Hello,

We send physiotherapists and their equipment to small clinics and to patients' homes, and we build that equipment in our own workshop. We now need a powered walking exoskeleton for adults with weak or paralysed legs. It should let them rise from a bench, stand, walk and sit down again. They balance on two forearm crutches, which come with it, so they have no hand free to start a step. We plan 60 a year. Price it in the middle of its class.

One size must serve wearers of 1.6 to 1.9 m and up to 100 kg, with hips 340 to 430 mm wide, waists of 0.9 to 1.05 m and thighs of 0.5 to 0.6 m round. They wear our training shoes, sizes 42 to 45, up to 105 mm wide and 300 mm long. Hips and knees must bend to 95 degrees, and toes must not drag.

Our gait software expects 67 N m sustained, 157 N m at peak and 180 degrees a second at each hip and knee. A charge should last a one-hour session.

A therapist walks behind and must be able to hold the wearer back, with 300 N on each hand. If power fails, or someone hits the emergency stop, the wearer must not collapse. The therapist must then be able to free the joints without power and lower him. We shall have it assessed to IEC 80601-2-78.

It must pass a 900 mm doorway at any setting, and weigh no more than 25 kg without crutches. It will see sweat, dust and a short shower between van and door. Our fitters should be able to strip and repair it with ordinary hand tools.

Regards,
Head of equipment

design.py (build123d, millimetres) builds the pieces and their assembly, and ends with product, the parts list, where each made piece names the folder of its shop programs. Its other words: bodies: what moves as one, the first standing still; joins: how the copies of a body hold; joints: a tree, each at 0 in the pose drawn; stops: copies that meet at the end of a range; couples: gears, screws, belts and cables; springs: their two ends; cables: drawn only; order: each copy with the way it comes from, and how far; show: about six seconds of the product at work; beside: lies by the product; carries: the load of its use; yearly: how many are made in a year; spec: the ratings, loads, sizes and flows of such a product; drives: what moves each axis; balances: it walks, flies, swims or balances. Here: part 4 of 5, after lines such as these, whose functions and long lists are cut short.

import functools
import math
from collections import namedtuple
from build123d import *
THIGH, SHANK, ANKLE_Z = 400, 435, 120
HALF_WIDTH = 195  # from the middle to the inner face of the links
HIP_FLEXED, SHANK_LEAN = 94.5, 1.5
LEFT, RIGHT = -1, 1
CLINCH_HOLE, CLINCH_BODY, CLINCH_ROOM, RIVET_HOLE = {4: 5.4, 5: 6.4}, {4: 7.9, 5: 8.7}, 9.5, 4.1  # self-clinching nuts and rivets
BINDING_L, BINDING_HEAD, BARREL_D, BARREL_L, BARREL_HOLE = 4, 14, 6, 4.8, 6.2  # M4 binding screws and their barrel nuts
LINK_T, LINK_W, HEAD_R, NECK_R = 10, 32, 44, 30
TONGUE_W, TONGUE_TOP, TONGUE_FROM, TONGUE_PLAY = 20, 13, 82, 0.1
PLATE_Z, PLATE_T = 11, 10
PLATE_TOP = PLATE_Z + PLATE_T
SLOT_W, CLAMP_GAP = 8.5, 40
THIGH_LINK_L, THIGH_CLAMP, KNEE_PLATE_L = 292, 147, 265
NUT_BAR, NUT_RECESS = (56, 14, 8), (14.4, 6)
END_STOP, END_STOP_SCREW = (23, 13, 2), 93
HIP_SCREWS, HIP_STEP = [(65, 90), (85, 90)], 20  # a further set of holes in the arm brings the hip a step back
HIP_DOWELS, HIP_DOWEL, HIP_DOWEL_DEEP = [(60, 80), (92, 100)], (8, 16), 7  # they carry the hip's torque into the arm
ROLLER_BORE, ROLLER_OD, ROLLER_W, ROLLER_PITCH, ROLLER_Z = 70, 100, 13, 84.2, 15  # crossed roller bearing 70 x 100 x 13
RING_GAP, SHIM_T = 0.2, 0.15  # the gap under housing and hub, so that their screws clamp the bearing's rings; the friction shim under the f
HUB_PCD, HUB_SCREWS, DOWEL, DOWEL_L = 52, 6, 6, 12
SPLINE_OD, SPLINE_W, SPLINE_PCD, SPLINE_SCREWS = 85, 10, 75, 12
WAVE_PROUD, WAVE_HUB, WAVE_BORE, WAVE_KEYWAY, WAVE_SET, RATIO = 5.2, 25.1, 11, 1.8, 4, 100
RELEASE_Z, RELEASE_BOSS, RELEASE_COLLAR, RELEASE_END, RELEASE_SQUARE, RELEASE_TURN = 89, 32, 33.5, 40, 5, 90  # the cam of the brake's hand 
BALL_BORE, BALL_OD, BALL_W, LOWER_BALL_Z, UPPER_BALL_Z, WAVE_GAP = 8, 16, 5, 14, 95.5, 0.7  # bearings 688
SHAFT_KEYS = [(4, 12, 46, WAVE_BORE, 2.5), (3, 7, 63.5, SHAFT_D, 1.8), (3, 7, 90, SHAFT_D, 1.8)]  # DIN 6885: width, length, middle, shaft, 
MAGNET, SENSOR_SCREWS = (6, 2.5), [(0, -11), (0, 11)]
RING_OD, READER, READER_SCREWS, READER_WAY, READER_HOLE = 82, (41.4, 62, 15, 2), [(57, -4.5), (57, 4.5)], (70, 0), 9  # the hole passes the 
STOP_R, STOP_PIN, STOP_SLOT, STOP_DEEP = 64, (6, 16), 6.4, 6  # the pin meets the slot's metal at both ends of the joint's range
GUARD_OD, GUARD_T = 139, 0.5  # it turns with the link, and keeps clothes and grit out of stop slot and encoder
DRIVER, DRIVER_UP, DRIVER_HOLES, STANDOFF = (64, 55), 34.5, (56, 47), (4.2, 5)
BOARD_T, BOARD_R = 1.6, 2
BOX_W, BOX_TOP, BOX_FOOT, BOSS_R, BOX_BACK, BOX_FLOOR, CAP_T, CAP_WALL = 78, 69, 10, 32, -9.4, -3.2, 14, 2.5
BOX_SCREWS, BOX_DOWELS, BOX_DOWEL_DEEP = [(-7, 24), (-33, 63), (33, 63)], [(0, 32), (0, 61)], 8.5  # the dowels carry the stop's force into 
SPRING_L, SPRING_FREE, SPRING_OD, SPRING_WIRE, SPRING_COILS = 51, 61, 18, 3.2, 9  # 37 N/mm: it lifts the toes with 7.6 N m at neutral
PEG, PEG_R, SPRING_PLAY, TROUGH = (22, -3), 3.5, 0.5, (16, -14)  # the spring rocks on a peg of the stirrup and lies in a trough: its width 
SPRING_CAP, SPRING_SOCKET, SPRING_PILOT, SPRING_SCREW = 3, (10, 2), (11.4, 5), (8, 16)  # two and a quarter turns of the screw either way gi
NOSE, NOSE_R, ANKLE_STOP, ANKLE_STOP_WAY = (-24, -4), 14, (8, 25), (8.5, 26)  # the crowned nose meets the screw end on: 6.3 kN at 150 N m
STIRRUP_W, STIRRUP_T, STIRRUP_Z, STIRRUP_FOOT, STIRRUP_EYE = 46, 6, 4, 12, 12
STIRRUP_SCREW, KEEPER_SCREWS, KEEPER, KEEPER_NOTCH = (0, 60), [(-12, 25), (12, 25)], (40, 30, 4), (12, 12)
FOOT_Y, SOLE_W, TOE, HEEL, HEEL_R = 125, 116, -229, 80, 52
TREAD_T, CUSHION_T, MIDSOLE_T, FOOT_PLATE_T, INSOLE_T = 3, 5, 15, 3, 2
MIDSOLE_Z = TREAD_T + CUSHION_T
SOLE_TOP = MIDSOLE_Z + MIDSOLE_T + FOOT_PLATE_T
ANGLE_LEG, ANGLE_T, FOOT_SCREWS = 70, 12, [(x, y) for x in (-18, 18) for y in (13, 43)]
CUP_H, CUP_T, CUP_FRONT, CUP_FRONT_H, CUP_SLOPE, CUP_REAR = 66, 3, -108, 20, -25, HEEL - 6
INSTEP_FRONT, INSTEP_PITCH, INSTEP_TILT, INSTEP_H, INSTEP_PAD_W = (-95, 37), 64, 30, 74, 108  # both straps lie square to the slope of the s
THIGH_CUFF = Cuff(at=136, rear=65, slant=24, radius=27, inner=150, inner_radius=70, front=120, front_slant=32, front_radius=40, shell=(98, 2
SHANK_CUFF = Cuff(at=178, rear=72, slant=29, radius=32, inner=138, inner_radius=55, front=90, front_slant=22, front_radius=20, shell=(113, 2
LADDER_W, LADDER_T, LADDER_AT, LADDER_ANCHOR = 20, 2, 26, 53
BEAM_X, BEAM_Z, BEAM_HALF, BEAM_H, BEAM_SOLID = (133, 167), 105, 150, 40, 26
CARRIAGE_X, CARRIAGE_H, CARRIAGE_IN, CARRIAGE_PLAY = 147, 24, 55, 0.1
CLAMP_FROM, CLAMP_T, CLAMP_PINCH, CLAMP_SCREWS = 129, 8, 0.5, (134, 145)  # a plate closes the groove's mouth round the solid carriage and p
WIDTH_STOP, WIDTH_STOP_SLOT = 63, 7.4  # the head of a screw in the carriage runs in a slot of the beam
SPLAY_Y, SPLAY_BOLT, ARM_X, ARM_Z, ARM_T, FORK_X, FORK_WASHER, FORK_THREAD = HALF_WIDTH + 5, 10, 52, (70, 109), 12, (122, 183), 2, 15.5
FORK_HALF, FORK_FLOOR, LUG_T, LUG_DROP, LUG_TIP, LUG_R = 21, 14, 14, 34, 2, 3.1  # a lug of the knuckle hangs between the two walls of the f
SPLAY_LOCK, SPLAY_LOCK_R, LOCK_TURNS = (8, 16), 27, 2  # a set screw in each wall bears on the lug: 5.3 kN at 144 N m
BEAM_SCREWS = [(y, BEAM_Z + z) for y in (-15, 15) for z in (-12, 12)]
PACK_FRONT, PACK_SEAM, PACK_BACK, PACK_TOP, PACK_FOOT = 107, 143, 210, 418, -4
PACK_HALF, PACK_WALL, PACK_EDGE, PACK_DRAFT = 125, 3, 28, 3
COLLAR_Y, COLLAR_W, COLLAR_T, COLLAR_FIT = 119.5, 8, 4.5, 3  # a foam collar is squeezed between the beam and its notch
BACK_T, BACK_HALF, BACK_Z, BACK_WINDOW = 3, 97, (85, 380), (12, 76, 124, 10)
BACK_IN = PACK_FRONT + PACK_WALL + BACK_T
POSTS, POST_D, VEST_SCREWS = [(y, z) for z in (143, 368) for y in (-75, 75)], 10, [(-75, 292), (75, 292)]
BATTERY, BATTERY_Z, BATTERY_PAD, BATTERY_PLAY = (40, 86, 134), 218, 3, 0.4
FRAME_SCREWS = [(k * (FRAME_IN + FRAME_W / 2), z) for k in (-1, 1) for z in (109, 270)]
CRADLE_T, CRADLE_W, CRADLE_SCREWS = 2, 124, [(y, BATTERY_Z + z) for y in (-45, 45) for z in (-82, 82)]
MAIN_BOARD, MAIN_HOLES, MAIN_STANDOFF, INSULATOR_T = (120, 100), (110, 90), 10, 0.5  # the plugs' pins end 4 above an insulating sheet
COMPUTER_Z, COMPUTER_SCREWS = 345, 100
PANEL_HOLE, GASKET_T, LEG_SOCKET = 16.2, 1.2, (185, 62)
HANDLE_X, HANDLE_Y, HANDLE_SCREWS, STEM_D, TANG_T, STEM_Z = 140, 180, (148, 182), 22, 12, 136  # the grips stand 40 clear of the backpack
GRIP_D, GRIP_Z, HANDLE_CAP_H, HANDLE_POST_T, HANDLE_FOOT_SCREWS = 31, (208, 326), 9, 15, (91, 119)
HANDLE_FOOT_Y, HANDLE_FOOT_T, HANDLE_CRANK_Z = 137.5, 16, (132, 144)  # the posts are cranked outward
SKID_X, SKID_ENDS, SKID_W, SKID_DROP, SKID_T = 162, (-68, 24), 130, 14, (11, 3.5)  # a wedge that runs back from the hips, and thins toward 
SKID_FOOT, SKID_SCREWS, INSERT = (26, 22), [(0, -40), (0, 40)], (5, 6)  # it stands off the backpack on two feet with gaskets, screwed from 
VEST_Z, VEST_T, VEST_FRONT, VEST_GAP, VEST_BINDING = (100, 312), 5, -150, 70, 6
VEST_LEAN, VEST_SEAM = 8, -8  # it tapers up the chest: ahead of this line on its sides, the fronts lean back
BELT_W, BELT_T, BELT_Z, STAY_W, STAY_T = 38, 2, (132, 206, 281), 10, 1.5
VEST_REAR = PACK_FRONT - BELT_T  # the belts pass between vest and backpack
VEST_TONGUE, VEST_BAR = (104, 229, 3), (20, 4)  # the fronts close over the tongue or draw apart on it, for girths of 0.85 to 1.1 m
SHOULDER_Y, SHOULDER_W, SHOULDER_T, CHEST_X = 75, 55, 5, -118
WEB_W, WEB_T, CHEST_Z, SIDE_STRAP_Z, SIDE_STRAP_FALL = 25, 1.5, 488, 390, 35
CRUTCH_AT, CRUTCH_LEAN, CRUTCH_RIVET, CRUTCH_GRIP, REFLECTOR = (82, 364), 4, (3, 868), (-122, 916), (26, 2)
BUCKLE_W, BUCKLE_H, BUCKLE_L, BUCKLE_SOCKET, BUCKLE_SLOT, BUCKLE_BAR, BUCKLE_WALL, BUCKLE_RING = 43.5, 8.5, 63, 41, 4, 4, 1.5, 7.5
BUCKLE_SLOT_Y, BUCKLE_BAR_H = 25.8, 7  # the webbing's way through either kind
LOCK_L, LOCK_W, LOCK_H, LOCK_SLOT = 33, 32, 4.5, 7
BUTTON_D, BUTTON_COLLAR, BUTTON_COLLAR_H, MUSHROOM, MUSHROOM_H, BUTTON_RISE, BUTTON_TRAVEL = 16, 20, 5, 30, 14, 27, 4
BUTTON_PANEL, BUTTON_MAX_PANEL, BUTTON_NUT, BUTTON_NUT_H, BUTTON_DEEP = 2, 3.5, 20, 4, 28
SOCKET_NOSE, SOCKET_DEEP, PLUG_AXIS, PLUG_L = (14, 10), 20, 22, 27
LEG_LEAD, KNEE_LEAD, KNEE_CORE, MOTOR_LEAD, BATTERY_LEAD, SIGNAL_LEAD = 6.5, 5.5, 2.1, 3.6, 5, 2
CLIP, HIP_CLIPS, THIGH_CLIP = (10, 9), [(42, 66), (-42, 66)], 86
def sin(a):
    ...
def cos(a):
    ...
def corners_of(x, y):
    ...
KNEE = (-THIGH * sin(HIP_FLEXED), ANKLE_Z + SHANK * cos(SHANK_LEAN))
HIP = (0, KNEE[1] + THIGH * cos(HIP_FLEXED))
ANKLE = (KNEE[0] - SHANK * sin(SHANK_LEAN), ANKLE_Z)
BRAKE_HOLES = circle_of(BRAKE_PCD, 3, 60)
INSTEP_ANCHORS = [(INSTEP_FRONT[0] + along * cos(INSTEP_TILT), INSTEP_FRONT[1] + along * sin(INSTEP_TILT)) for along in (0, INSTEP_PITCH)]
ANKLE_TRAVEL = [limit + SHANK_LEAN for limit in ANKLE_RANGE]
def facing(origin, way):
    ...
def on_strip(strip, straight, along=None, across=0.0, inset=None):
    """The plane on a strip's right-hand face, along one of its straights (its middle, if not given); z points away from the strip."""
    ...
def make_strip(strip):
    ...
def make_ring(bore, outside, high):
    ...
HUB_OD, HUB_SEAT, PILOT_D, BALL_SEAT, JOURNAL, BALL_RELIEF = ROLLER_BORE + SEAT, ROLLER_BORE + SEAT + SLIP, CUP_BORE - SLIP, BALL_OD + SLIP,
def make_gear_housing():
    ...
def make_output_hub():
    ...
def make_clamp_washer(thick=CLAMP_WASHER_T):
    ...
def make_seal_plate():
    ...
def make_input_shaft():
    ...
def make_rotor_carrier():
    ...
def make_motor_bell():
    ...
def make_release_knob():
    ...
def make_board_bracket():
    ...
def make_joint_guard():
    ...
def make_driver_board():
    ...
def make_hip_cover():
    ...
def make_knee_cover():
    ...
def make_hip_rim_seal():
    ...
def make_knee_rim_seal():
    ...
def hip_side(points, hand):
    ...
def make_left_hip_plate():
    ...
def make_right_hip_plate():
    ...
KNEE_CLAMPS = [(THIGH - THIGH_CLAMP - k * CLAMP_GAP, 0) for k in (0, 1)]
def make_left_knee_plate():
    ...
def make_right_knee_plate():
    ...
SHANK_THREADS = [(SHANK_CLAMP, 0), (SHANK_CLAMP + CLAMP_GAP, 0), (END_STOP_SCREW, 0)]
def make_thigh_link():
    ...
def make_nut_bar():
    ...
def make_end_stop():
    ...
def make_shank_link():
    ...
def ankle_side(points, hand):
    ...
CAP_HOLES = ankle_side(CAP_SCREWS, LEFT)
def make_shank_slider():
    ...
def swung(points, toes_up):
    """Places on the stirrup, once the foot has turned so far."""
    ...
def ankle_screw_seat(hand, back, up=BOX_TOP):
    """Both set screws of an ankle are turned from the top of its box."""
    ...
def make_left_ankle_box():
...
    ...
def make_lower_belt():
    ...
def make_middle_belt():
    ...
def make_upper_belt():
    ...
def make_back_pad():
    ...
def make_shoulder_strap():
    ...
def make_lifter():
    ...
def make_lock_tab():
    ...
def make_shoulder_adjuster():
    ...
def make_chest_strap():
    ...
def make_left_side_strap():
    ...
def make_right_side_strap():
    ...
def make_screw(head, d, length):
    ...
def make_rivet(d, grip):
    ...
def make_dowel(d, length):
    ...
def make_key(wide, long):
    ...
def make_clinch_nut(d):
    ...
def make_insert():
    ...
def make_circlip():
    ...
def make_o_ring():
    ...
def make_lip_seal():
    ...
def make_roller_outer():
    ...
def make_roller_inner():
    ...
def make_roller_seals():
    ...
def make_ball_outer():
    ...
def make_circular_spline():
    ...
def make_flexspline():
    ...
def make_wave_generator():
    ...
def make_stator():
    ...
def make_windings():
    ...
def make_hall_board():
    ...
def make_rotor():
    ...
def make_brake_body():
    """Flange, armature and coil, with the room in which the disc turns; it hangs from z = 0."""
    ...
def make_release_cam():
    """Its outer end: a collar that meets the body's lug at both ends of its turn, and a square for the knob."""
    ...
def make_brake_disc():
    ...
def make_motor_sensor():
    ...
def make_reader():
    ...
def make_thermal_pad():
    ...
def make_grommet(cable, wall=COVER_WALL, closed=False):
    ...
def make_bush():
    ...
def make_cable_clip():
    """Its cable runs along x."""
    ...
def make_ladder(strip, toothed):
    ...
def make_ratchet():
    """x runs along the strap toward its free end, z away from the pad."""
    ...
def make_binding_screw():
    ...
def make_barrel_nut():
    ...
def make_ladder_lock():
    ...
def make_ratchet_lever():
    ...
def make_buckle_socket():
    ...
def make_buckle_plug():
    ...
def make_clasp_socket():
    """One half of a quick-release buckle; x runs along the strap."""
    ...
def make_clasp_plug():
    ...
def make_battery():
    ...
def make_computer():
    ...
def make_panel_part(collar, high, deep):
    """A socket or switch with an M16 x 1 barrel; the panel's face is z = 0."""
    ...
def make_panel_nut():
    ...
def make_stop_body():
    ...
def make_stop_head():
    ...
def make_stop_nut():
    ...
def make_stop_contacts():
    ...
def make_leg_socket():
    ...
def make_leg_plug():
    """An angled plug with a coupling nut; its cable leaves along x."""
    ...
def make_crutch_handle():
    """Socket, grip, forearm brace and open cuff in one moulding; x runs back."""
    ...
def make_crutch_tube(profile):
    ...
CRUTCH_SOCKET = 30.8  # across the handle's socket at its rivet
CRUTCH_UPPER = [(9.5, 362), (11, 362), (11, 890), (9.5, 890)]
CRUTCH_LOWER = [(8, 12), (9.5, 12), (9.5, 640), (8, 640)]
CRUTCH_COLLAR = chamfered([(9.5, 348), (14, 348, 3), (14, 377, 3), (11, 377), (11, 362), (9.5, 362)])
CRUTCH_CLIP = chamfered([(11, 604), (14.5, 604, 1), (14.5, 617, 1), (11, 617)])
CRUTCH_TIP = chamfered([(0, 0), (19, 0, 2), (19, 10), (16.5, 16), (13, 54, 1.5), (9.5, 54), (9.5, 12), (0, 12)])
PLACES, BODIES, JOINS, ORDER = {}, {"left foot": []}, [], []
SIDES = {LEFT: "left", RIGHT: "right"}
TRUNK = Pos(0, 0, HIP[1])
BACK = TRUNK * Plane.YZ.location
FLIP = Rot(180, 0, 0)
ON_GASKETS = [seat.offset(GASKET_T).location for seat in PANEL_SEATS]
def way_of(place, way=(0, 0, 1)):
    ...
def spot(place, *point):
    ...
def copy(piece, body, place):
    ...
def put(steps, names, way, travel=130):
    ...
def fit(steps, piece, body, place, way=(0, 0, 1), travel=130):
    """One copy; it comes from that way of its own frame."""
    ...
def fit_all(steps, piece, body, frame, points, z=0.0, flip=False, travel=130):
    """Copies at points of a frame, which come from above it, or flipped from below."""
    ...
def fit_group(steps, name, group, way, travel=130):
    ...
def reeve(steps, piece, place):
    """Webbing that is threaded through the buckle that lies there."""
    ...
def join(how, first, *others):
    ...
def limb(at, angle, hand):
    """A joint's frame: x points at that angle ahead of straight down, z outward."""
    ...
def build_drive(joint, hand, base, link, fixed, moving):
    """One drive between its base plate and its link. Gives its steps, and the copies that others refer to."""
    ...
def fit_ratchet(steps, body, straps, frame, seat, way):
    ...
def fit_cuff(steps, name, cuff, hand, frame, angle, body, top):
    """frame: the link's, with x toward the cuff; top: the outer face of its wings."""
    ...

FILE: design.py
def build_foot(hand, body):
    steps, foot = [], Pos(ANKLE[0], hand * FOOT_Y, 0)
    plate = fit(steps, "Foot plate", body, foot * Pos(0, 0, SOLE_TOP - FOOT_PLATE_T))
    cup = fit(steps, "Heel cup", body, foot * Pos(0, 0, SOLE_TOP + CUP_H / 2))
    join("weld", plate, cup)  # TIG, inside
    for k in (-1, 1):
        for x, z in INSTEP_ANCHORS:
            join("press", cup, fit(steps, "Clinch nut M5", body, foot * facing((x, k * (SOLE_W / 2 - CUP_T), z), (0, -k, 0)).location, travel=30))
    fit(steps, "Foot bracket", body, foot * Pos(0, hand * ANGLE_Y, MIDSOLE_Z) * Rot(0, 0, 90 + 90 * hand), (0, -1, 0))
    fit_all(steps, "Sunk screw M6x16", body, foot, [(x, hand * y) for x, y in FOOT_SCREWS], SOLE_TOP)
    under = foot * Pos(0, 0, MIDSOLE_Z) if hand == RIGHT else foot * Pos(0, 0, MIDSOLE_Z + MIDSOLE_T) * FLIP
    join("glue", fit(steps, "Midsole", body, under, (0, 0, -hand)), plate, cushion := fit(steps, "Cushion", body, foot * Pos(0, 0, TREAD_T), (0, 0, -1)))
    join("glue", cushion, fit(steps, "Tread", body, foot, (0, 0, -1)))
    join("glue", plate, fit(steps, "Insole", body, foot * Pos(0, 0, SOLE_TOP)))
    across = Vector(0, hand, 0)
    arches = [foot * Plane((x, 0, z), x_dir=across, z_dir=across.cross(Vector(-sin(INSTEP_TILT), 0, cos(INSTEP_TILT)))).location for x, z in INSTEP_ANCHORS]
    pad_steps, above = [], way_of(arches[0], (0, 1, 0))
    pad = fit(pad_steps, "Instep flap", body, arches[0] * Pos(0, 0, hand * INSTEP_PITCH / 2))
    for name, arch in zip(("front", "rear"), arches):
        group = []
        join("sew", pad, fit_ratchet(group, body, ["Instep buckle strap", "Instep ladder strap"], arch, INSTEP_SEAT, (0, 1, 0))[0])
        fit_group(pad_steps, f"{body} {name} strap", group, above, 100)
    fit_group(steps, f"{body} pad", pad_steps, above, 150)
    for arch in arches:
        for k in (-1, 1):
            seat = arch * facing((k * (SOLE_W / 2 + LADDER_T), 0, 0), (k, 0, 0)).location
            fit(steps, "Large washer M5", body, seat, travel=40)
            fit(steps, "Button screw M5x8", body, seat * Pos(0, 0, 1.2), travel=40)
    return steps


ANKLE_STOP_TIP = swung([NOSE], ANKLE_TRAVEL[1])[0][1] + NOSE_R
SPRINGS = []


def build_ankle(hand, body, foot):
    steps, group, frame = [], [], limb(ANKLE, SHANK_LEAN, hand)
    slider = fit(steps, "Shank slider", body, frame)
    join("press", slider, fit(steps, "Ankle bush", body, frame * Pos(0, 0, PLATE_Z) * FLIP))
    join("press", slider, *fit_all(steps, "Dowel 8x16", body, frame, ankle_side(BOX_DOWELS, hand), PLATE_Z + HIP_DOWEL[1] / 2, True))
    stirrup = fit(group, "Stirrup", foot, Pos(ANKLE[0], hand * (HALF_WIDTH + STIRRUP_Z) + STIRRUP_T / 2, ANKLE_Z) * Plane.XZ.location)
    join("press", stirrup, fit(group, "Ankle pin", foot, frame * Pos(0, 0, BOX_BACK)))
    seat = frame * ankle_screw_seat(hand, PEG[0], SPRING_SEAT).location
    fit(group, "Spring saddle", foot, seat)
    SPRINGS.append({"copy": fit(group, "Ankle spring", body, seat), "from": [foot, spot(seat, 0, 0, 0)], "to": [body, spot(seat, 0, 0, SPRING_L)]})
    fit(group, "Spring cap", body, seat * Pos(0, 0, SPRING_L) * FLIP, (0, 0, -1))
    fit_group(steps, f"{foot} rocker", group, way_of(frame, (0, 0, -1)))
    group = []
    box = fit(group, f"{SIDES[hand].title()} ankle box", body, frame)
    join("press", box, fit(group, "Ankle bush", body, frame * Pos(0, 0, BOX_FLOOR)))
    fit_group(steps, f"{body} box", group, way_of(frame, (0, 0, -1)))
    fit_all(steps, "Button screw M5x30", body, frame, ankle_side(BOX_SCREWS, hand), BOX_BACK, True)
    stops = [box, fit(steps, "Ankle stop screw", body, frame * ankle_screw_seat(hand, NOSE[0], ANKLE_STOP_TIP + ANKLE_STOP[1]).location, travel=60)]
    fit(steps, "Spring set screw", body, seat * Pos(0, 0, SPRING_L + SPRING_CAP - SPRING_SOCKET[1] + SPRING_SCREW[1]), travel=30)
    fit(steps, "Ankle cap", body, frame * Pos(0, 0, PLATE_TOP))
    fit_all(steps, "Button screw M3x20", body, frame, CAP_HOLES, PLATE_TOP + CAP_T)
    fit_group(steps, foot, build_foot(hand, foot), way_of(frame, (0, 0, -1)), 200)
    outer = Pos(ANKLE[0], hand * (HALF_WIDTH + STIRRUP_Z + STIRRUP_T / 2), 0) * Plane((0, 0, 0), x_dir=(-hand, 0, 0), z_dir=(0, hand, 0)).location
    fit_all(steps, "Button screw M6x16", foot, outer, [STIRRUP_SCREW])
    fit(steps, "Keeper", foot, outer)
    fit_all(steps, "Button screw M6x20", foot, outer, KEEPER_SCREWS, KEEPER[2])
    return steps, {"slider": slider, "stirrup": stirrup, "stops": stops}


def build_leg(hand):
    side, out = SIDES[hand], [0, hand, 0]
    thigh, shank, knee_base = limb(HIP, HIP_FLEXED, hand), limb(KNEE, SHANK_LEAN, hand), limb(KNEE, HIP_FLEXED + 180, hand)
    steps, hip = build_drive("hip", hand, limb(HIP, -90, hand), thigh, f"{side} hip", f"{side} thigh")
    for x, y in hip_side(HIP_CLIPS, hand):
        join("glue", hip["plate"], fit(steps, "Cable clip", f"{side} hip", hip["base"] * Pos(x, y, PLATE_Z) * FLIP))
    join("glue", hip["link"], fit(steps, "Cable clip", f"{side} thigh", thigh * Pos(THIGH_CLIP, hand * LINK_W / 2, LINK_T / 2) * Rot(-hand * 90, 0, 0), travel=20))
    end_stop = fit(steps, "End stop", f"{side} thigh", thigh * Pos(0, 0, TONGUE_TOP))
    fit_all(steps, "Button screw M4x10", f"{side} thigh", thigh, [(END_STOP_SCREW, 0)], TONGUE_TOP + END_STOP[2])
    group, knee = build_drive("knee", hand, knee_base, shank, f"{side} knee", f"{side} shank")
    fit_all(group, "Button screw M8x12", f"{side} shank", shank, SHANK_THREADS[2:], TONGUE_TOP)
    fit_group(steps, f"{side} knee drive", group, out)
    fit(steps, "Nut bar", f"{side} knee", thigh * Pos(THIGH_CLAMP + CLAMP_GAP / 2, 0, NUT_RECESS[1] - NUT_BAR[2]), (0, 0, -1))
    thigh_clamps = fit_all(steps, "Button screw M8x25", f"{side} knee", knee_base, KNEE_CLAMPS, PLATE_TOP)
    group, ankle = build_ankle(hand, f"{side} ankle", f"{side} foot")
    fit_cuff(steps, "Thigh", THIGH_CUFF, hand, knee_base, HIP_FLEXED, f"{side} knee", PLATE_TOP)
    fit_cuff(steps, "Shank", SHANK_CUFF, hand, shank, SHANK_LEAN, f"{side} shank", LINK_T)
    fit_group(steps, f"{side} ankle", group, out, 250)
    shank_clamps = fit_all(steps, "Button screw M8x20", f"{side} shank", shank, SHANK_THREADS[:2], PLATE_TOP)
    return steps, {"hip": hip, "knee": knee, "ankle": ankle, "thigh": thigh, "shank": shank, "end stop": end_stop, "thigh clamps": thigh_clamps, "shank clamps": shank_clamps}


def fit_carriage(steps, hand, beam):
    body = f"{SIDES[hand]} carriage"
    collar = TRUNK * Plane((sum(BEAM_X) / 2, hand * COLLAR_Y, BEAM_Z), x_dir=(1, 0, 0), z_dir=(0, hand, 0)).location
    join("glue", beam, fit(steps, "Beam collar", "trunk", collar, travel=50))
    slide = BACK * Pos(0, BEAM_Z, CARRIAGE_X) if hand == RIGHT else BACK * Pos(0, BEAM_Z, BEAM_X[1]) * Rot(0, 180, 0)
    carriage = fit(steps, "Carriage", body, slide, (1, 0, 0), 150)
    stop, = fit_all(steps, "Cap screw M4x10", body, BACK, [(hand * WIDTH_STOP, BEAM_Z)], CARRIAGE_X, True)
    mouth = BACK * Pos(0, BEAM_Z, BEAM_X[1]) * Rot(0, 0, 90 - 90 * hand)
    plate = fit(steps, "Clamp plate", "trunk", mouth)
    fit_all(steps, "Button screw M5x20", "trunk", mouth, CLAMP_HOLES, CLAMP_T)
    return {"beam": beam, "carriage": carriage, "width stop": stop, "width clamp": plate}


def build_backpack():
    steps, plate_steps, cradle_steps, rear_steps, body = [], [], [], [], "trunk"
    beam = fit(steps, "Pelvic beam", body, BACK)
    slides = {hand: fit_carriage(steps, hand, beam) for hand in SIDES}
    fit(steps, "Back frame", body, BACK * Pos(0, 0, BACK_IN), (0, 0, -1))
    plate = fit(plate_steps, "Back plate", body, BACK * Pos(0, 0, BACK_IN - BACK_T))
    join("press", plate, *fit_all(plate_steps, "Clinch nut M4", body, BACK, CRADLE_SCREWS + COMPUTER_HOLES, BACK_IN - BACK_T, True))
    fit_group(steps, "back plate", plate_steps, [-1, 0, 0])
    fit_all(steps, "Button screw M4x12", body, BACK, FRAME_SCREWS, BACK_IN - BACK_T, True)
    fit_all(steps, "Button screw M6x35", body, BACK, BEAM_SCREWS, BACK_IN - BACK_T, True)
    for k in (-1, 1):
        fit(steps, "Battery", body, BACK * Pos(k * BATTERY_Y, BATTERY_Z, BACK_IN))
    cradle = fit(cradle_steps, "Battery cradle", body, TRUNK * Pos(0, 0, BATTERY_Z) * Plane.XZ.location)
    deck = BACK * Pos(0, BATTERY_Z, CRADLE_TOP - CRADLE_T)
    standoffs = [copy("Standoff M3x10", body, deck * Pos(x, y)) for x, y in corners_of(*MAIN_HOLES)]
    put(cradle_steps, standoffs, [-1, 0, 0])
    join("press", cradle, *standoffs)
    join("glue", cradle, fit(cradle_steps, "Battery pad", body, deck * FLIP))
    join("glue", cradle, fit(cradle_steps, "Board insulator", body, deck * Pos(0, 0, CRADLE_T)))
    fit_group(steps, "cradle", cradle_steps, [1, 0, 0])
    fit_all(steps, "Button screw M4x8", body, BACK, CRADLE_SCREWS, BACK_IN + CRADLE_T)
    fit(steps, "Main board", body, deck * Pos(0, 0, MAIN_STANDOFF))
    fit_all(steps, "Button screw M3x6", body, deck, corners_of(*MAIN_HOLES), MAIN_STANDOFF + BOARD_T)
    fit(steps, "Computer", body, BACK * Pos(0, COMPUTER_Z, BACK_IN))
    fit_all(steps, "Button screw M4x8", body, BACK, COMPUTER_HOLES, BACK_IN + 2)
    front = fit(steps, "Pack front", body, TRUNK, (-1, 0, 0))
    join("glue", front, *(fit(steps, f"{part} seam seal", body, TRUNK, (1, 0, 0)) for part in ("Upper", "Lower")))
    fit_all(steps, "Pack post", body, BACK, POSTS, BACK_IN)

    fit(rear_steps, "Pack rear", body, TRUNK)
    for seat, part in zip(ON_GASKETS, ("Leg socket", "Leg socket", "Stop button", "Power switch", "Charge socket")):
        place = TRUNK * seat
        fit(rear_steps, "Panel gasket", body, place * Pos(0, 0, -GASKET_T), travel=40)
        if part == "Stop button":
            put(rear_steps, [copy(part, body, place), copy("Stop button head", body, place)], way_of(place), 60)
            fit(rear_steps, "Stop button nut", body, place * Pos(0, 0, BUTTON_PANEL - PACK_WALL - GASKET_T), (0, 0, -1), 20)
            fit(rear_steps, "Stop button contacts", body, place, (0, 0, -1), 20)
        else:
            fit(rear_steps, part, body, place, travel=60)
            fit(rear_steps, "Panel nut", body, place * Pos(0, 0, -PACK_WALL - GASKET_T) * FLIP, travel=40)
    floor, group = TRUNK * pack_floor(SKID_X, 0).location, []
    join("press", fit(group, "Skid", body, floor), *fit_all(group, "Insert M4", body, floor, SKID_SCREWS, GASKET_T, True))
    fit_all(rear_steps, "Panel gasket", body, floor, SKID_SCREWS, 0)
    fit_group(rear_steps, "skid", group, way_of(floor))
    fit_all(rear_steps, "Large washer M4", body, floor, SKID_SCREWS, -PACK_WALL, True, 30)
    fit_all(rear_steps, "Button screw M4x10", body, floor, SKID_SCREWS, -PACK_WALL - 1, True, 30)
    tabs = []
    for hand, side in SIDES.items():
        group = []
        lock, tab = fit_lock(group, shoulder_place(hand) * LIFTER_LOCK.location, 1)
        join("clamp", lock, reeve(group, "Lifter", shoulder_place(hand)))
        fit_group(rear_steps, f"{side} lifter", group, [0, 0, 1])
        fit(rear_steps, "Rivet 4x4.5", body, TRUNK * pack_roof(LIFTER_X, hand * SHOULDER_Y).offset(WEB_T).location, travel=30)
        tabs.append(tab)
    return steps, rear_steps, slides, tabs


def shoulder_place(hand):
    return TRUNK * Pos(0, hand * SHOULDER_Y, 0) * Plane.XZ.location


def from_slot(way):
    """The place of a loop of webbing that leaves a ladder lock that way."""
    return Plane((way * LOCK_SLOT, 0, 0), x_dir=(way, 0, 0), z_dir=(0, -way, 0)).location


def fit_lock(steps, seat, way):
    """A ladder lock, and the tab that ties it to the shoulder strap."""
    lock, tab = fit(steps, "Ladder lock", "trunk", seat * Pos(0, 0, WEB_T)), reeve(steps, "Lock tab", seat * from_slot(way))
    join("sew", tab, lock)
    return lock, tab


def fit_buckle(steps, kind, x, z, frame=TRUNK):
    seat = frame * Plane((x, (BUCKLE_SOCKET - BUCKLE_L / 2) * (kind == "Buckle"), z), x_dir=(0, 1, 0), z_dir=(-1, 0, 0)).location
    halves = [copy(f"{kind} {half}", "trunk", seat) for half in ("socket", "plug")]
    put(steps, halves, [-1, 0, 0])
    return halves


def build_vest():
    steps, body, middle, front = [], "trunk", Pos(0, 0, VEST_MIDDLE), TRUNK * LEANING
    vest, rear_stays = fit(steps, "Vest", body, TRUNK * middle), []
    for name, z in zip(("Lower", "Upper"), BINDING_Z):
        join("sew", vest, fit(steps, f"{name} vest binding", body, TRUNK * Pos(0, 0, z), travel=250))
    for turn in (Location(), FLIP):
        seats = [on_strip(VEST, *seat) for seat in STAYS]
        stays = [fit(steps, "Stay", body, (front if seat.origin.X < VEST_SEAM else TRUNK) * middle * turn * seat.location) for seat in seats]
        join("sew", vest, *stays)
        rear_stays += stays[-2:]
    join("sew", vest, fit(steps, "Vest tongue", body, front * Plane.YZ.location * Pos(0, VEST_MIDDLE, VEST_FRONT + VEST_T), travel=30))  # along its left edge only
    for name, z in zip(("Lower", "Middle", "Upper"), BELT_Z):
        group = []
        socket, plug = fit_buckle(group, "Buckle" if z == BELT_Z[1] else "Clasp", VEST_FRONT - STAY_T - BELT_T, z, front)
        belt = reeve(group, f"{name} belt", TRUNK * Pos(0, 0, z))
        join("sew", belt, socket, *rear_stays)
        join("clamp", plug, belt)
        fit_group(steps, f"{name.lower()} belt", group, [0, 0, 1], 250)
    return steps, belt


def plug_place(hand):
    return TRUNK * ON_GASKETS[hand == RIGHT] * Rot(0, 0, 180 - hand * 45)


def build_all():
    steps, rear_steps, slides, tabs = build_backpack()
    body, legs, vest_face = "trunk", {}, VEST_REAR - VEST_T - VEST_BAR[1]
    vest_steps, top_belt = build_vest()
    fit_group(steps, "vest", vest_steps, [-1, 0, 0])
    bars = [fit(steps, "Vest bar", body, BACK * Pos(y, VEST_MIDDLE, vest_face), (0, 0, -1), 40) for y, _ in VEST_SCREWS]
    fit_all(steps, "Button screw M4x25", body, BACK, BAR_SCREWS, vest_face, True, 40)
    join("glue", fit(steps, "Back pad", body, BACK * Pos(0, VEST_MIDDLE, vest_face) * FLIP, travel=40), *bars)
    straps = [fit(steps, "Shoulder strap", body, shoulder_place(hand), (-1, 0, 0)) for hand in SIDES]
    fit_all(steps, "Large washer M4", body, BACK, POSTS[2:], PACK_FRONT - SHOULDER_T, True, 40)
    fit_all(steps, "Button screw M4x20", body, BACK, POSTS[2:], PACK_FRONT - SHOULDER_T - 1, True, 40)
    fit_group(steps, "pack rear", rear_steps, [1, 0, 0], 200)
    fit_all(steps, "Sealing washer M4", body, BACK, POSTS, PACK_BACK)
    fit_all(steps, "Button screw M4x12", body, BACK, POSTS, PACK_BACK + GASKET_T)
    chest = []
    for hand, strap, tab, half in zip(SIDES, straps, tabs, fit_buckle(chest, "Buckle", CHEST_X - WEB_T, CHEST_Z)):
        across = reeve(chest, "Chest strap", TRUNK * Plane((CHEST_X, hand * BUCKLE_SLOT_Y, CHEST_Z), x_dir=(0, hand, 0), z_dir=(0, 0, hand)).location)
        join("sew" if hand == LEFT else "clamp", half, across)
        webbing = fit(steps, f"{SIDES[hand].title()} side strap", body, TRUNK * Pos(0, 0, SIDE_STRAP_Z), (-1, hand, 0), 200)
        group, seat = [], shoulder_place(hand) * FRONT_LOCK.location
        lock, front_tab = fit_lock(group, seat, -1)
        adjuster = reeve(group, "Shoulder adjuster", seat * from_slot(1))
        fit_group(steps, f"{SIDES[hand]} adjuster", group, [-1, 0, 0])
        join("clamp", lock, adjuster)
        join("sew", strap, tab, front_tab, across)
        join("sew", webbing, adjuster, top_belt)
    fit_group(steps, "chest straps", chest, [-1, 0, 0])

    for hand, side in SIDES.items():
        out, group = [0, hand, 0], []
        sideways = TRUNK * Plane((0, hand * (HANDLE_Y + TANG_T / 2), 0), x_dir=(-hand, 0, 0), z_dir=out).location
        fit(steps, f"{side.title()} handle post", body, TRUNK * Plane.XZ.location, (0, 0, -hand))
        fit_all(steps, "Button screw M5x25", body, BACK, [(hand * HANDLE_FOOT_Y, z) for z in HANDLE_FOOT_SCREWS], HANDLE_FOOT_X, True, 27)
        upright = TRUNK * Pos(HANDLE_X, hand * HANDLE_Y, 0)
        join("glue", fit(group, "Handle stem", body, upright), fit(group, "Handle grip", body, upright * Pos(0, 0, GRIP_Z[0])))
        fit(group, "Handle cap", body, upright * Pos(0, 0, GRIP_Z[1]))
        fit(group, "Button screw M5x20", body, upright * Pos(0, 0, GRIP_Z[1] + HANDLE_CAP_H))
        fit_group(steps, f"{side} handle", group, out)
        fit_all(steps, "Button screw M5x25", body, sideways, [(-hand * HANDLE_X, z) for z in HANDLE_SCREWS])
        fit(steps, "Leg plug", body, plug_place(hand), travel=60)

        fork = TRUNK * Pos(0, hand * SPLAY_Y, 0) * Plane.XZ.location
        fit(steps, "Hip arm", f"{side} hip", fork, (0, -1, 0))
        # The two washers are picked to fill the fork.
        for x in (FORK_GAP[0], FORK_GAP[1] - FORK_WASHER):
            fit(steps, "Washer M10", f"{side} hip", BACK * Pos(hand * SPLAY_Y, BEAM_Z, x), (0, 1, 0), 40)
        fit_all(steps, "Cap screw M10x55", f"{side} hip", BACK, [(hand * SPLAY_Y, BEAM_Z)], FORK_X[1])
        seats = {name: fork * lock_seat(way, LUG_T / 2 + SPLAY_LOCK[1]).location for name, way in (("inner", hand), ("outer", -hand))}
        locks = {f"{side} {name} lock": (fit(steps, "Splay set screw", f"{side} {name} lock", seat, travel=20), seat) for name, seat in seats.items()}
        group, leg = build_leg(hand)
        fit_group(steps, f"{side} leg", group, out, 300)
        fit_all(steps, "Button screw M8x20", f"{side} hip", leg["hip"]["base"], hip_side(HIP_SCREWS, hand), PLATE_TOP)
        legs[hand] = leg | slides[hand] | {"locks": locks}

    for hand in SIDES:
        crutch = Pos(CRUTCH_AT[0], hand * CRUTCH_AT[1], 17 * sin(CRUTCH_LEAN)) * Rot(0, -CRUTCH_LEAN, 0)
        places = {part: crutch for part in ("tip", "lower tube", "collar", "upper tube", "clip", "handle")}
        places["rivet"] = crutch * facing((0, CRUTCH_SOCKET / 2, CRUTCH_RIVET[1]), (0, 1, 0)).location
        places["reflector"] = crutch * facing((CRUTCH_GRIP[0], 0, CRUTCH_GRIP[1]), (1, 0, 0)).location
        put(steps, [copy(f"Crutch {part}", "left foot", place) for part, place in places.items()], [0, hand, 0], 200)
    ORDER.extend(steps)
    return legs


LEGS = build_all()
SCREW_KINDS = {"Cap": "ISO4762", "Button": "ISO7380", "Sunk": "ISO10642"}
SCREWS = {name: (name.split()[0], *map(int, name.split(" M")[1].split("x"))) for name in PLACES if name.split()[0] in SCREW_KINDS}


def copies(name, piece=None):
    if name in SCREWS:
        piece = make_screw(SCREWS[name][0].lower(), *SCREWS[name][1:])
    return [place * piece for place in PLACES[name]]


if __name__ == "__main__":
    assembly = Compound(children=[
        *copies("Pelvic beam", make_pelvic_beam()),  # Pelvic beam
        *copies("Beam collar", make_beam_collar()),  # Beam collar
        *copies("Clamp plate", make_clamp_plate()),  # Clamp plate
        *copies("Back frame", make_back_frame()),  # Back frame
        *copies("Back plate", make_back_plate()),  # Back plate
        *copies("Clinch nut M4", make_clinch_nut(4)),  # Clinch nut M4
        *copies("Battery", make_battery()),  # Battery
        *copies("Battery cradle", make_battery_cradle()),  # Battery cradle
        *copies("Standoff M3x5", make_ring(3, *STANDOFF)),  # Standoff M3x5
        *copies("Standoff M3x10", make_ring(3, STANDOFF[0], MAIN_STANDOFF)),  # Standoff M3x10
        *copies("Board insulator", make_board_insulator()),  # Board insulator
        *copies("Battery pad", make_battery_pad()),  # Battery pad
        *copies("Main board", make_main_board()),  # Main board
        *copies("Computer", make_computer()),  # Computer
        *copies("Pack front", make_pack_front()),  # Pack front
        *copies("Upper seam seal", make_seam_seal(1)),  # Upper seam seal
        *copies("Lower seam seal", make_seam_seal(-1)),  # Lower seam seal
        *copies("Pack post", make_pack_post()),  # Pack post
        *copies("Pack rear", make_pack_rear()),  # Pack rear
        *copies("Panel gasket", make_ring(16, 20, GASKET_T)),  # Panel gasket
        *copies("Leg socket", make_leg_socket()),  # Leg socket
        *copies("Panel nut", make_panel_nut()),  # Panel nut
        *copies("Stop button", make_stop_body()),  # Stop button
        *copies("Stop button head", make_stop_head()),  # Stop button head
        *copies("Stop button nut", make_stop_nut()),  # Stop button nut
        *copies("Stop button contacts", make_stop_contacts()),  # Stop button contacts
        *copies("Power switch", make_panel_part(18, 2.5, 26)),  # Power switch
        *copies("Charge socket", make_panel_part(19, 4, 18)),  # Charge socket
        *copies("Skid", make_skid()),  # Skid
        *copies("Insert M4", make_insert()),  # Insert M4
        *copies("Ladder lock", make_ladder_lock()),  # Ladder lock
        *copies("Lock tab", make_lock_tab()),  # Lock tab
        *copies("Lifter", make_lifter()),  # Lifter
        *copies("Rivet 4x4.5", make_rivet(4, PACK_WALL + WEB_T)),  # Rivet 4x4.5
        *copies("Vest", make_vest()),  # Vest
        *copies("Stay", make_stay()),  # Stay
        *copies("Vest tongue", make_vest_tongue()),  # Vest tongue
        *copies("Lower belt", make_lower_belt()),  # Lower belt
        *copies("Middle belt", make_middle_belt()),  # Middle belt
        *copies("Upper belt", make_upper_belt()),  # Upper belt
        *copies("Lower vest binding", make_lower_vest_binding()),  # Lower vest binding
        *copies("Upper vest binding", make_upper_vest_binding()),  # Upper vest binding
        *copies("Vest bar", make_vest_bar()),  # Vest bar
        *copies("Clasp socket", make_clasp_socket()),  # Clasp socket
        *copies("Clasp plug", make_clasp_plug()),  # Clasp plug
        *copies("Buckle socket", make_buckle_socket()),  # Buckle socket
        *copies("Buckle plug", make_buckle_plug()),  # Buckle plug
        *copies("Large washer M4", make_ring(4.3, 12, 1)),  # Large washer M4
        *copies("Back pad", make_back_pad()),  # Back pad
        *copies("Shoulder strap", make_shoulder_strap()),  # Shoulder strap
        *copies("Sealing washer M4", make_ring(4, 8, GASKET_T)),  # Sealing washer M4
        *copies("Chest strap", make_chest_strap()),  # Chest strap
        *copies("Shoulder adjuster", make_shoulder_adjuster()),  # Shoulder adjuster
        *copies("Left side strap", make_left_side_strap()),  # Left side strap
        *copies("Right side strap", make_right_side_strap()),  # Right side strap
        *copies("Left handle post", make_left_handle_post()),  # Left handle post
        *copies("Right handle post", make_right_handle_post()),  # Right handle post
        *copies("Handle stem", make_handle_stem()),  # Handle stem
        *copies("Handle grip", make_ring(STEM_D, GRIP_D, GRIP_Z[1] - GRIP_Z[0])),  # Handle grip
        *copies("Handle cap", make_handle_cap()),  # Handle cap
        *copies("Leg plug", make_leg_plug()),  # Leg plug
        *copies("Carriage", make_carriage()),  # Carriage
        *copies("Hip arm", make_hip_arm()),  # Hip arm
        *copies("Washer M10", make_ring(10.5, 20, FORK_WASHER)),  # Washer M10
        *copies("Splay set screw", make_screw("set", *SPLAY_LOCK)),  # Splay set screw
        *copies("Left hip plate", make_left_hip_plate()),  # Left hip plate
        *copies("Dowel 8x16", make_dowel(*HIP_DOWEL)),  # Dowel 8x16
        *copies("Plate grommet", make_grommet(KNEE_LEAD, PLATE_T)),  # Plate grommet
        *copies("Encoder reader", make_reader()),  # Encoder reader
        *copies("Output hub", make_output_hub()),  # Output hub
        *copies("Output bearing inner ring", make_roller_inner()),  # Output bearing inner ring
        *copies("Output bearing outer ring", make_roller_outer()),  # Output bearing outer ring
        *copies("Output bearing seals", make_roller_seals()),  # Output bearing seals
        *copies("Bearing 688 outer ring", make_ball_outer()),  # Bearing 688 outer ring
        *copies("Bearing 688 inner ring", make_ring(BALL_BORE, 10.6, BALL_W)),  # Bearing 688 inner ring
        *copies("Dowel 6x12", make_dowel(DOWEL, DOWEL_L)),  # Dowel 6x12
        *copies("Gear housing", make_gear_housing()),  # Gear housing
        *copies("Friction shim", make_clamp_washer(SHIM_T)),  # Friction shim
        *copies("Flexspline", make_flexspline()),  # Flexspline
        *copies("Clamp washer", make_clamp_washer()),  # Clamp washer

        *copies("Circular spline", make_circular_spline()),  # Circular spline
        *copies("Input shaft", make_input_shaft()),  # Input shaft
        *copies("Key 4x12", make_key(*SHAFT_KEYS[0][:2])),  # Key 4x12
        *copies("Key 3x7", make_key(*SHAFT_KEYS[1][:2])),  # Key 3x7
        *copies("Wave generator", make_wave_generator()),  # Wave generator
        *copies("Circlip", make_circlip()),  # Circlip
        *copies("Seal plate", make_seal_plate()),  # Seal plate
        *copies("Lip seal", make_lip_seal()),  # Lip seal
        *copies("O-ring", make_o_ring()),  # O-ring
        *copies("Rotor carrier", make_rotor_carrier()),  # Rotor carrier
        *copies("Motor rotor", make_rotor()),  # Motor rotor
        *copies("Motor bell", make_motor_bell()),  # Motor bell
        *copies("Wave washer", make_ring(13.5, 15.8, 0.5)),  # Wave washer
        *copies("Brake body", make_brake_body()),  # Brake body
        *copies("Brake disc", make_brake_disc()),  # Brake disc
        *copies("Brake release cam", make_release_cam()),  # Brake release cam
        *copies("Release knob", make_release_knob()),  # Release knob
        *copies("Motor stator", make_stator()),  # Motor stator
        *copies("Motor windings", make_windings()),  # Motor windings
        *copies("Motor Hall board", make_hall_board()),  # Motor Hall board
        *copies("Sensor magnet", make_ring(0, *MAGNET)),  # Sensor magnet
        *copies("Motor encoder", make_motor_sensor()),  # Motor encoder
        *copies("Board bracket", make_board_bracket()),  # Board bracket
        *copies("Thermal pad", make_thermal_pad()),  # Thermal pad
        *copies("Driver board", make_driver_board()),  # Driver board
        *copies("Hip rim seal", make_hip_rim_seal()),  # Hip rim seal
        *copies("Hip cover", make_hip_cover()),  # Hip cover
        *copies("Hip grommet", make_grommet(LEG_LEAD)),  # Hip grommet
        *copies("Encoder ring", make_ring(HUB_SEAT, RING_OD, ROLLER_Z - LINK_T - GUARD_T)),  # Encoder ring
        *copies("Thigh link", make_thigh_link()),  # Thigh link
        *copies("Stop pin", make_dowel(*STOP_PIN)),  # Stop pin
        *copies("Joint guard", make_joint_guard()),  # Joint guard
        *copies("Cable clip", make_cable_clip()),  # Cable clip
        *copies("End stop", make_end_stop()),  # End stop
        *copies("Left knee plate", make_left_knee_plate()),  # Left knee plate
        *copies("Knee rim seal", make_knee_rim_seal()),  # Knee rim seal
        *copies("Knee cover", make_knee_cover()),  # Knee cover
        *copies("Blanking grommet", make_grommet(KNEE_LEAD, closed=True)),  # Blanking grommet
        *copies("Knee grommet", make_grommet(KNEE_LEAD)),  # Knee grommet
        *copies("Shank link", make_shank_link()),  # Shank link
        *copies("Nut bar", make_nut_bar()),  # Nut bar
        *copies("Shank slider", make_shank_slider()),  # Shank slider
        *copies("Ankle bush", make_bush()),  # Ankle bush
        *copies("Stirrup", make_stirrup()),  # Stirrup
        *copies("Ankle pin", make_ankle_pin()),  # Ankle pin
        *copies("Ankle spring", make_ankle_spring()),  # Ankle spring
        *copies("Spring cap", make_spring_cap()),  # Spring cap
        *copies("Spring saddle", make_spring_saddle()),  # Spring saddle
        *copies("Spring set screw", make_screw("set", *SPRING_SCREW)),  # Spring set screw
        *copies("Left ankle box", make_left_ankle_box()),  # Left ankle box
        *copies("Right ankle box", make_right_ankle_box()),  # Right ankle box
        *copies("Ankle stop screw", make_screw("set", *ANKLE_STOP)),  # Ankle stop screw
        *copies("Ankle cap", make_ankle_cap()),  # Ankle cap
        *copies("Foot plate", make_foot_plate()),  # Foot plate
        *copies("Heel cup", make_heel_cup()),  # Heel cup
        *copies("Clinch nut M5", make_clinch_nut(5)),  # Clinch nut M5
        *copies("Foot bracket", make_foot_bracket()),  # Foot bracket
        *copies("Midsole", make_midsole()),  # Midsole
        *copies("Cushion", make_cushion()),  # Cushion
        *copies("Tread", make_tread()),  # Tread
        *copies("Insole", make_insole()),  # Insole
        *copies("Instep flap", make_instep_flap()),  # Instep flap
        *copies("Instep buckle strap", make_strip(INSTEP_STRAP)),  # Instep buckle strap
        *copies("Instep ladder strap", make_ladder(INSTEP_LADDER, (1, 2))),  # Instep ladder strap
        *copies("Ratchet buckle", make_ratchet()),  # Ratchet buckle
        *copies("Ratchet lever", make_ratchet_lever()),  # Ratchet lever
        *copies("Binding screw", make_binding_screw()),  # Binding screw
        *copies("Large washer M5", make_ring(5.3, 15, 1.2)),  # Large washer M5
        *copies("Keeper", make_keeper()),  # Keeper
        *copies("Thigh bow", make_thigh_bow()),  # Thigh bow
        *copies("Thigh lip", make_thigh_lip()),  # Thigh lip
        *copies("Left thigh shell", make_left_thigh_shell()),  # Left thigh shell
        *copies("Right thigh shell", make_right_thigh_shell()),  # Right thigh shell
        *copies("Barrel nut", make_barrel_nut()),  # Barrel nut
        *copies("Thigh flap", make_thigh_flap()),  # Thigh flap
        *copies("Thigh ladder strap", make_ladder(ladder_of(THIGH_CUFF), (0, 1, 2, 3))),  # Thigh ladder strap
        *copies("Thigh buckle strap", make_strip(buckle_strap_of(THIGH_CUFF))),  # Thigh buckle strap
        *copies("Left thigh pad", make_left_thigh_pad()),  # Left thigh pad
        *copies("Right thigh pad", make_right_thigh_pad()),  # Right thigh pad
        *copies("Left thigh lining", make_left_thigh_lining()),  # Left thigh lining
        *copies("Right thigh lining", make_right_thigh_lining()),  # Right thigh lining
        *copies("Deep cuff block", make_deep_cuff_block()),  # Deep cuff block
        *copies("Cuff block", make_cuff_block()),  # Cuff block
        *copies("Thigh rear block", make_thigh_rear_block()),  # Thigh rear block
        *copies("Shank rear block", make_shank_rear_block()),  # Shank rear block
        *copies("Shank bow", make_shank_bow()),  # Shank bow
        *copies("Shank lip", make_shank_lip()),  # Shank lip
        *copies("Shank shell", make_shank_shell()),  # Shank shell
        *copies("Shank flap", make_shank_flap()),  # Shank flap
        *copies("Shank ladder strap", make_ladder(ladder_of(SHANK_CUFF), (0, 1))),  # Shank ladder strap
        *copies("Shank buckle strap", make_strip(buckle_strap_of(SHANK_CUFF))),  # Shank buckle strap
        *copies("Shank pad", make_shank_pad()),  # Shank pad
        *copies("Shank lining", make_shank_lining()),  # Shank lining
        *copies("Right hip plate", make_right_hip_plate()),  # Right hip plate
        *copies("Right knee plate", make_right_knee_plate()),  # Right knee plate
        *copies("Crutch tip", make_crutch_tube(CRUTCH_TIP)),  # Crutch tip
        *copies("Crutch lower tube", make_crutch_tube(CRUTCH_LOWER)),  # Crutch lower tube
        *copies("Crutch collar", make_crutch_tube(CRUTCH_COLLAR)),  # Crutch collar
        *copies("Crutch upper tube", make_crutch_tube(CRUTCH_UPPER)),  # Crutch upper tube
        *copies("Crutch clip", make_crutch_tube(CRUTCH_CLIP)),  # Crutch clip
        *copies("Crutch handle", make_crutch_handle()),  # Crutch handle
        *copies("Crutch rivet", make_rivet(CRUTCH_RIVET[0], CRUTCH_SOCKET)),  # Crutch rivet
        *copies("Crutch reflector", make_ring(0, *REFLECTOR)),  # Crutch reflector
        *copies("Button screw M3x20"),  # Button screw M3x20
        *copies("Button screw M3x6"),  # Button screw M3x6
        *copies("Button screw M3x8"),  # Button screw M3x8
        *copies("Button screw M4x10"),  # Button screw M4x10
        *copies("Button screw M4x12"),  # Button screw M4x12
        *copies("Button screw M4x20"),  # Button screw M4x20
        *copies("Button screw M4x25"),  # Button screw M4x25
        *copies("Button screw M4x8"),  # Button screw M4x8
        *copies("Button screw M5x16"),  # Button screw M5x16
        *copies("Button screw M5x20"),  # Button screw M5x20
        *copies("Button screw M5x25"),  # Button screw M5x25
        *copies("Button screw M5x30"),  # Button screw M5x30
        *copies("Button screw M5x35"),  # Button screw M5x35
        *copies("Button screw M5x8"),  # Button screw M5x8
        *copies("Button screw M6x16"),  # Button screw M6x16
        *copies("Button screw M6x20"),  # Button screw M6x20
        *copies("Button screw M6x35"),  # Button screw M6x35
        *copies("Button screw M8x12"),  # Button screw M8x12
        *copies("Button screw M8x20"),  # Button screw M8x20
        *copies("Button screw M8x25"),  # Button screw M8x25
        *copies("Cap screw M10x55"),  # Cap screw M10x55
        *copies("Cap screw M2x6"),  # Cap screw M2x6
        *copies("Cap screw M2x8"),  # Cap screw M2x8
        *copies("Cap screw M3x12"),  # Cap screw M3x12
        *copies("Cap screw M4x10"),  # Cap screw M4x10
        *copies("Cap screw M4x16"),  # Cap screw M4x16
        *copies("Cap screw M4x20"),  # Cap screw M4x20
        *copies("Sunk screw M3x10"),  # Sunk screw M3x10
        *copies("Sunk screw M6x16"),  # Sunk screw M6x16
    ])


# ---- The product ----
def made(material, finish, *names):
    return {name: {"folder": name.lower().replace(" ", "_"), "material": material, "finish": finish} for name in names}


def bought(name, material, finish, grams=None, **more):
    return {"bought": name, "material": material, "finish": finish, **({"grams": grams} if grams else {}), **more}


def thread(male, d, pitch, start, end):
    return {"male": male, "d": d, "pitch": pitch, "from": start, "to": end}


BLACK, GLOSS, CLOTH, BRIGHT = "black anodised", "glossy black plastic", "#262626 fabric", "stainless steel"
GEAR = "strain wave reducer, cup component set 25, 100 to 1, 67 N m"
MOTOR = "frameless torque motor 85 x 13, bore 51, 1.4 N m, Hall sensors, 24 V winding, 0.066 N m per A"
ROLLER = "crossed roller bearing 70 x 100 x 13, split outer ring, sealed on both sides, 27.7 kN"
BRAKE = "slim spring-applied brake 1.6 N m, 24 V 7 W, bore 10, 60 x 16, with latching quarter-turn hand release"
SEAM_SEAL = "T-section seal of closed-cell EPDM sponge, flange 12 x 1.5, web 4.5 x 3, by the metre"
ENCODER = "absolute magnetic ring encoder 70 x 82 x 4.5 with reader, 18 bit, 5 V"
RATCHET = "ratchet buckle set with 20 mm straps, 1 kN"
BUCKLE = "side-release buckle 38 mm, acetal, black"
CLASP = "quick-release safety buckle for 38 mm webbing, glass-filled polyamide, 2 kN"
CRUTCH = "forearm crutch, adjustable, 22 and 19 mm tubes"
STOP = "emergency stop button 16 mm, 30 mm head, twist release, 2 NC"
BARREL = [thread(True, 16, 1, [0, 0, 0], [0, 0, -10])]
PIECES = {
    **made("aluminium 7075-T6", BLACK, "Left hip plate", "Right hip plate", "Left knee plate", "Right knee plate", "Thigh link", "Shank link", "Shank slider", "Hip arm", "Pelvic beam",
           "Clamp plate", "Left handle post", "Right handle post"),
    **made("aluminium 7075-T6", "aluminium", "Output hub", "Rotor carrier", "Back frame", "Carriage"),
    **made("aluminium 6061-T6", BLACK, "Gear housing", "Motor bell", "Left ankle box", "Right ankle box", "Cuff block", "Deep cuff block", "Foot bracket", "Handle stem"),
    **made("aluminium 6061-T6", "aluminium", "Seal plate", "Pack post", "Handle cap", "Vest bar"),
    **made("aluminium 6061-T6", "black paint", "Thigh bow", "Shank bow", "Thigh lip", "Shank lip", "Foot plate", "Heel cup"),
    **made("aluminium 5052-H32", "aluminium", "Board bracket", "Back plate", "Battery cradle"),
    **made("aluminium 5052-H32", BLACK, "Joint guard"),
    **made("alloy steel 42CrMo4", "ground steel", "Input shaft"),
    **made("stainless steel 304", BRIGHT, "Clamp washer", "Nut bar", "End stop", "Keeper"),
    **made("stainless steel 420", BRIGHT, "Stirrup", "Ankle pin", "Spring cap", "Spring saddle"),
    **made("spring steel", "blackened steel", "Ankle spring"),
    **made("ABS", GLOSS, "Hip cover", "Knee cover", "Pack front", "Pack rear"),
    **made("ABS", "black plastic", "Ankle cap", "Release knob", "Skid"),
    **made("PC", "black plastic", "Board insulator"),
    **made("PP", "black plastic", "Left thigh shell", "Right thigh shell", "Shank shell"),
    **made("rubber", "black rubber", "Tread", "Insole"),
    **made("foam", "black foam", "Midsole", "Cushion", "Battery pad", "Left thigh pad", "Right thigh pad", "Shank pad", "Back pad", "Beam collar", "Hip rim seal", "Knee rim seal"),
    **made("fabric", "#1c1f2b fabric", "Left thigh lining", "Right thigh lining", "Shank lining"),
    **made("fabric", CLOTH, "Thigh flap", "Shank flap", "Instep flap", "Vest", "Vest tongue", "Lower vest binding", "Upper vest binding", "Stay", "Lower belt", "Middle belt", "Upper belt",
           "Shoulder strap", "Lock tab", "Lifter", "Shoulder adjuster", "Chest strap", "Left side strap", "Right side strap"),
    **made("FR4", "green", "Driver board", "Main board"),
    **made("aluminium 6061-T6", "black paint", "Thigh rear block", "Shank rear block"),
    # Cap screws are class 12.9, sunk screws 10.9 and button screws A2-70. All but the clamps of the settings go in with thread locker, which also seals the gear's holes.
    **{name: {"bought": f"{SCREW_KINDS[kind]} M{d}x{length}", "finish": BRIGHT if kind == "Button" else "blackened steel"} for name, (kind, d, length) in SCREWS.items()},
    "Cap screw M10x55": {"bought": "ISO4762 M10x55", "finish": "zinc steel"},  # the knuckle's pin, in zinc flake
    "Button screw M3x20": {"bought": "ISO7380 M3x20", "finish": "blackened steel"},
    "Button screw M8x12": {"bought": "ISO7380 M8x12", "finish": "blackened steel"},  # the shank slider's end stop
    "Circular spline": bought(GEAR, "cast iron", "grey steel", 210),
    "Flexspline": bought(GEAR, "alloy steel", "bright steel", 84),
    "Wave generator": bought(GEAR, "bearing steel", "bright steel", 126, threads=[thread(False, WAVE_SET, 0.7, [x * WAVE_BORE / 2, y * WAVE_BORE / 2, SPLINE_W + WAVE_PROUD / 2], [x * WAVE_HUB / 2, y * WAVE_HUB / 2, SPLINE_W + WAVE_PROUD / 2])
                                                                                  for x, y in ((0, -1), (1, 0))]),
    "Output bearing outer ring": bought(ROLLER, "bearing steel", "ground steel", 200),
    "Output bearing inner ring": bought(ROLLER, "bearing steel", "ground steel", 150),
    "Output bearing seals": bought(ROLLER, "rubber NBR", "black rubber", 2),
    "Motor stator": bought(MOTOR, "electrical steel", "grey steel", 170),
    "Motor windings": bought(MOTOR, "copper", "copper", 110),
    "Motor Hall board": bought(MOTOR, "FR4", "green plastic", 2),
    "Motor rotor": bought(MOTOR, "steel and magnets", "nickel", 115),
    "Brake body": bought(BRAKE, "steel", "zinc steel", 180, threads=[thread(False, 3, 0.5, [x, y, 0], [x, y, -7]) for x, y in BRAKE_HOLES]),
    "Brake disc": bought(BRAKE, "steel hub with linings", "black linings", 22),
    "Brake release cam": bought(BRAKE, "steel", "zinc steel", 2, threads=[thread(False, 3, 0.5, [0, 0, RELEASE_END], [0, 0, RELEASE_BOSS + 1])]),
    "Encoder ring": bought(ENCODER, "steel", "black magnetic rim on steel", 45),
    "Encoder reader": bought(ENCODER, "FR4", "green plastic", 2),
    "Motor encoder": bought("magnetic shaft encoder module, 14 bit, 5 V", "FR4", "green plastic", 2),
    "Sensor magnet": {"bought": "MAGNET 6x2.5"},
    "Bearing 688 outer ring": {"bought": "BEARING 688"},
    "Bearing 688 inner ring": {"bought": "BEARING 688"},
    "Wave washer": bought("wave washer for a 16 mm bearing, 13.5 x 15.8, free height 1.2", "spring steel", "blackened steel", flexible=True),
    "Circlip": bought("external circlip DIN 471 11 x 1", "spring steel", "blackened steel", flexible=True),
    "Key 4x12": bought("parallel key DIN 6885 A 4 x 4 x 12", "steel C45", "bright steel"),
    "Key 3x7": bought("parallel key DIN 6885 A 3 x 3 x 7", "steel C45", "bright steel"),
    "Lip seal": bought("rotary shaft seal 15 x 21 x 3, nbr", "rubber NBR", "black rubber"),
    "O-ring": {"bought": "ORING 82x1.5", "material": "rubber NBR"},
    "Dowel 6x12": {"bought": "ISO2338 6x12"},
    "Dowel 8x16": {"bought": "ISO2338 8x16"},
    "Stop pin": bought("hardened dowel pin 6 m6 x 16, steel, ISO 8734", "bearing steel", "ground steel"),
    "Friction shim": bought("diamond-coated friction shim 20 x 40 x 0.15 for a size 25 flexspline", "spring steel", "nickel"),
    **{f"Clinch nut M{d}": {"bought": f"CLINCH M{d}"} for d in CLINCH_HOLE},
    **{f"Standoff M3x{high}": {"bought": f"STANDOFF M3x{high}"} for high in (STANDOFF[1], MAIN_STANDOFF)},
    **{f"{part} seam seal": bought(SEAM_SEAL, "foam", "black rubber", grams) for part, grams in (("Upper", 12), ("Lower", 6))},
    "Insert M4": {"bought": f"INSERT M4x{INSERT[1]}"},
    "Thermal pad": bought("thermal gap pad 44 x 26 x 3.5", "silicone", "grey rubber"),
    **{f"{name} grommet": bought(f"slit rubber grommet for a 12 mm hole, gripping a {cable} mm cable, {wall} mm panel", "rubber", "black rubber")
       for name, cable, wall in (("Hip", LEG_LEAD, 2.5), ("Knee", KNEE_LEAD, 2.5), ("Plate", KNEE_LEAD, PLATE_T))},
    "Blanking grommet": bought("closed rubber grommet for a 12 mm hole, 2.5 mm panel", "rubber", "black rubber"),
    "Ankle bush": bought("flanged composite bush 10 x 12 x 7, flange 18", "mild steel strip with sintered bronze and PTFE lining", "tin-plated steel", 2.87),
    # Set screws are class 45H, with a locking patch. At the ankle one sets the toes-up limit from 0 to 15 degrees, the other the spring's lift.
    **{name: {"bought": f"ISO4026 M{d}x{length}", "finish": "blackened steel"} for name, (d, length) in (("Ankle stop screw", ANKLE_STOP), ("Spring set screw", SPRING_SCREW))},
    "Splay set screw": {"bought": f"ISO4026 M{SPLAY_LOCK[0]}x{SPLAY_LOCK[1]}", "finish": "zinc steel"},
    "Cable clip": bought("self-adhesive cable clip, 6 mm", "PA6", "black plastic"),
    "Ratchet buckle": bought(RATCHET, "steel", "chrome", 18, threads=[thread(False, 4, 0.7, [0, 0, -BINDING_L], [0, 0, 0])]),
    "Binding screw": bought("flat-head binding screw M4 x 4, 14 mm head", "stainless steel 304", BRIGHT, threads=[thread(True, 4, 0.7, [0, 0, 0], [0, 0, -BINDING_L])]),
    "Barrel nut": bought("barrel nut M4 for a binding screw, 6 x 4.8, 14 mm head", "stainless steel 304", BRIGHT, threads=[thread(False, 4, 0.7, [0, 0, -BARREL_L], [0, 0, 0])]),
    "Ratchet lever": bought(RATCHET, "PA6", "black plastic", 3),
    **{f"{name} strap": bought(RATCHET, "PA6", "#2b2b2b plastic") for name in ("Thigh ladder", "Thigh buckle", "Shank ladder", "Shank buckle", "Instep buckle")},
    "Instep ladder strap": bought(RATCHET, "TPU", "#2b2b2b plastic"),
    "Ladder lock": bought("ladder lock for 25 mm webbing, acetal, black", "pom", "black plastic"),
    "Buckle socket": bought(BUCKLE, "pom", "black plastic", 6.4),
    "Buckle plug": bought(BUCKLE, "pom", "black plastic", 5.6),
    "Clasp socket": bought(CLASP, "PA6-GF30", GLOSS, 30),
    "Clasp plug": bought(CLASP, "PA6-GF30", GLOSS, 12),
    "Rivet 4x4.5": {"bought": "RIVET 4x4.5", "material": "aluminium 5052-H32", "finish": "aluminium"},
    "Large washer M4": bought("large washer ISO 7093 M4, 12 x 1", "stainless steel 304", BRIGHT),
    "Large washer M5": bought("large washer ISO 7093 M5, 15 x 1.2", "stainless steel 304", BRIGHT),
    "Washer M10": {"bought": "ISO7089 M10", "finish": BRIGHT},
    "Handle grip": bought("foam handle grip 22 x 31 x 118", "foam", "black foam"),
    "Battery": bought("lithium-ion battery pack 7S2P 25.55 V 5.7 Ah, 30 A, with protection board and thermistor", "cells in shrink sleeve", "blue plastic", 740),
    "Computer": bought("single-board computer with wireless link in a finned case, 5 V 5 W", "aluminium", "aluminium", 130),
    "Leg socket": bought("keyed panel socket M16, 2 x 30 A and 3 signal contacts", "brass", "nickel", 18, threads=[*BARREL, thread(True, SOCKET_NOSE[0], 1, [0, 0, 3], [0, 0, SOCKET_NOSE[1]])]),
    "Leg plug": bought("keyed angled cable plug with coupling nut M14 x 1, 2 x 30 A and 3 signal contacts", "brass", "nickel", 35, threads=[thread(False, SOCKET_NOSE[0], 1, [0, 0, 4], [0, 0, SOCKET_NOSE[1]])]),
    "Stop button": bought(STOP, "pa6", "black plastic", 5, threads=[thread(True, BUTTON_D, 1, [0, 0, -9.5], [0, 0, -0.5])]),
    "Stop button head": bought(STOP, "pa6", "red plastic", 6),
    "Stop button nut": bought(STOP, "pa6", "grey plastic", 1.5, threads=[thread(False, BUTTON_D, 1, [0, 0, -5.9], [0, 0, -2])]),
    "Stop button contacts": bought(STOP, "pa6", "grey plastic", 5),
    "Power switch": bought("latching push switch 16 mm, 36 V 3 A", "stainless steel 304", BRIGHT, 12, threads=BARREL),
    "Charge socket": bought("keyed charging socket M16, 29.4 V 7 A", "brass", "nickel", 14, threads=BARREL),
    "Panel gasket": bought("flat gasket 16 x 20 x 1.2 for a panel socket", "rubber NBR", "black rubber"),
    "Sealing washer M4": bought("sealing washer 4 x 8 x 1.2", "rubber NBR", "black rubber"),
    "Panel nut": bought("panel nut M16 x 1", "brass", "nickel", threads=[thread(False, 16, 1, [0, 0, 0], [0, 0, 3])]),
    "Crutch tip": bought(CRUTCH, "rubber", "#1450a8 rubber", 45),
    **{f"Crutch {part}": bought(CRUTCH, "aluminium", "aluminium", 135) for part in ("lower tube", "upper tube")},
    **{f"Crutch {part}": bought(CRUTCH, "PP", "#1560c0 plastic", grams) for part, grams in (("collar", 10), ("clip", 10), ("handle", 278))},
    "Crutch rivet": bought(CRUTCH, "aluminium", "aluminium", 1),
    "Crutch reflector": bought(CRUTCH, "acrylic", "white plastic", 1),
}

JOINTS, COUPLES, DRIVES, STOPS = [], [], [], []
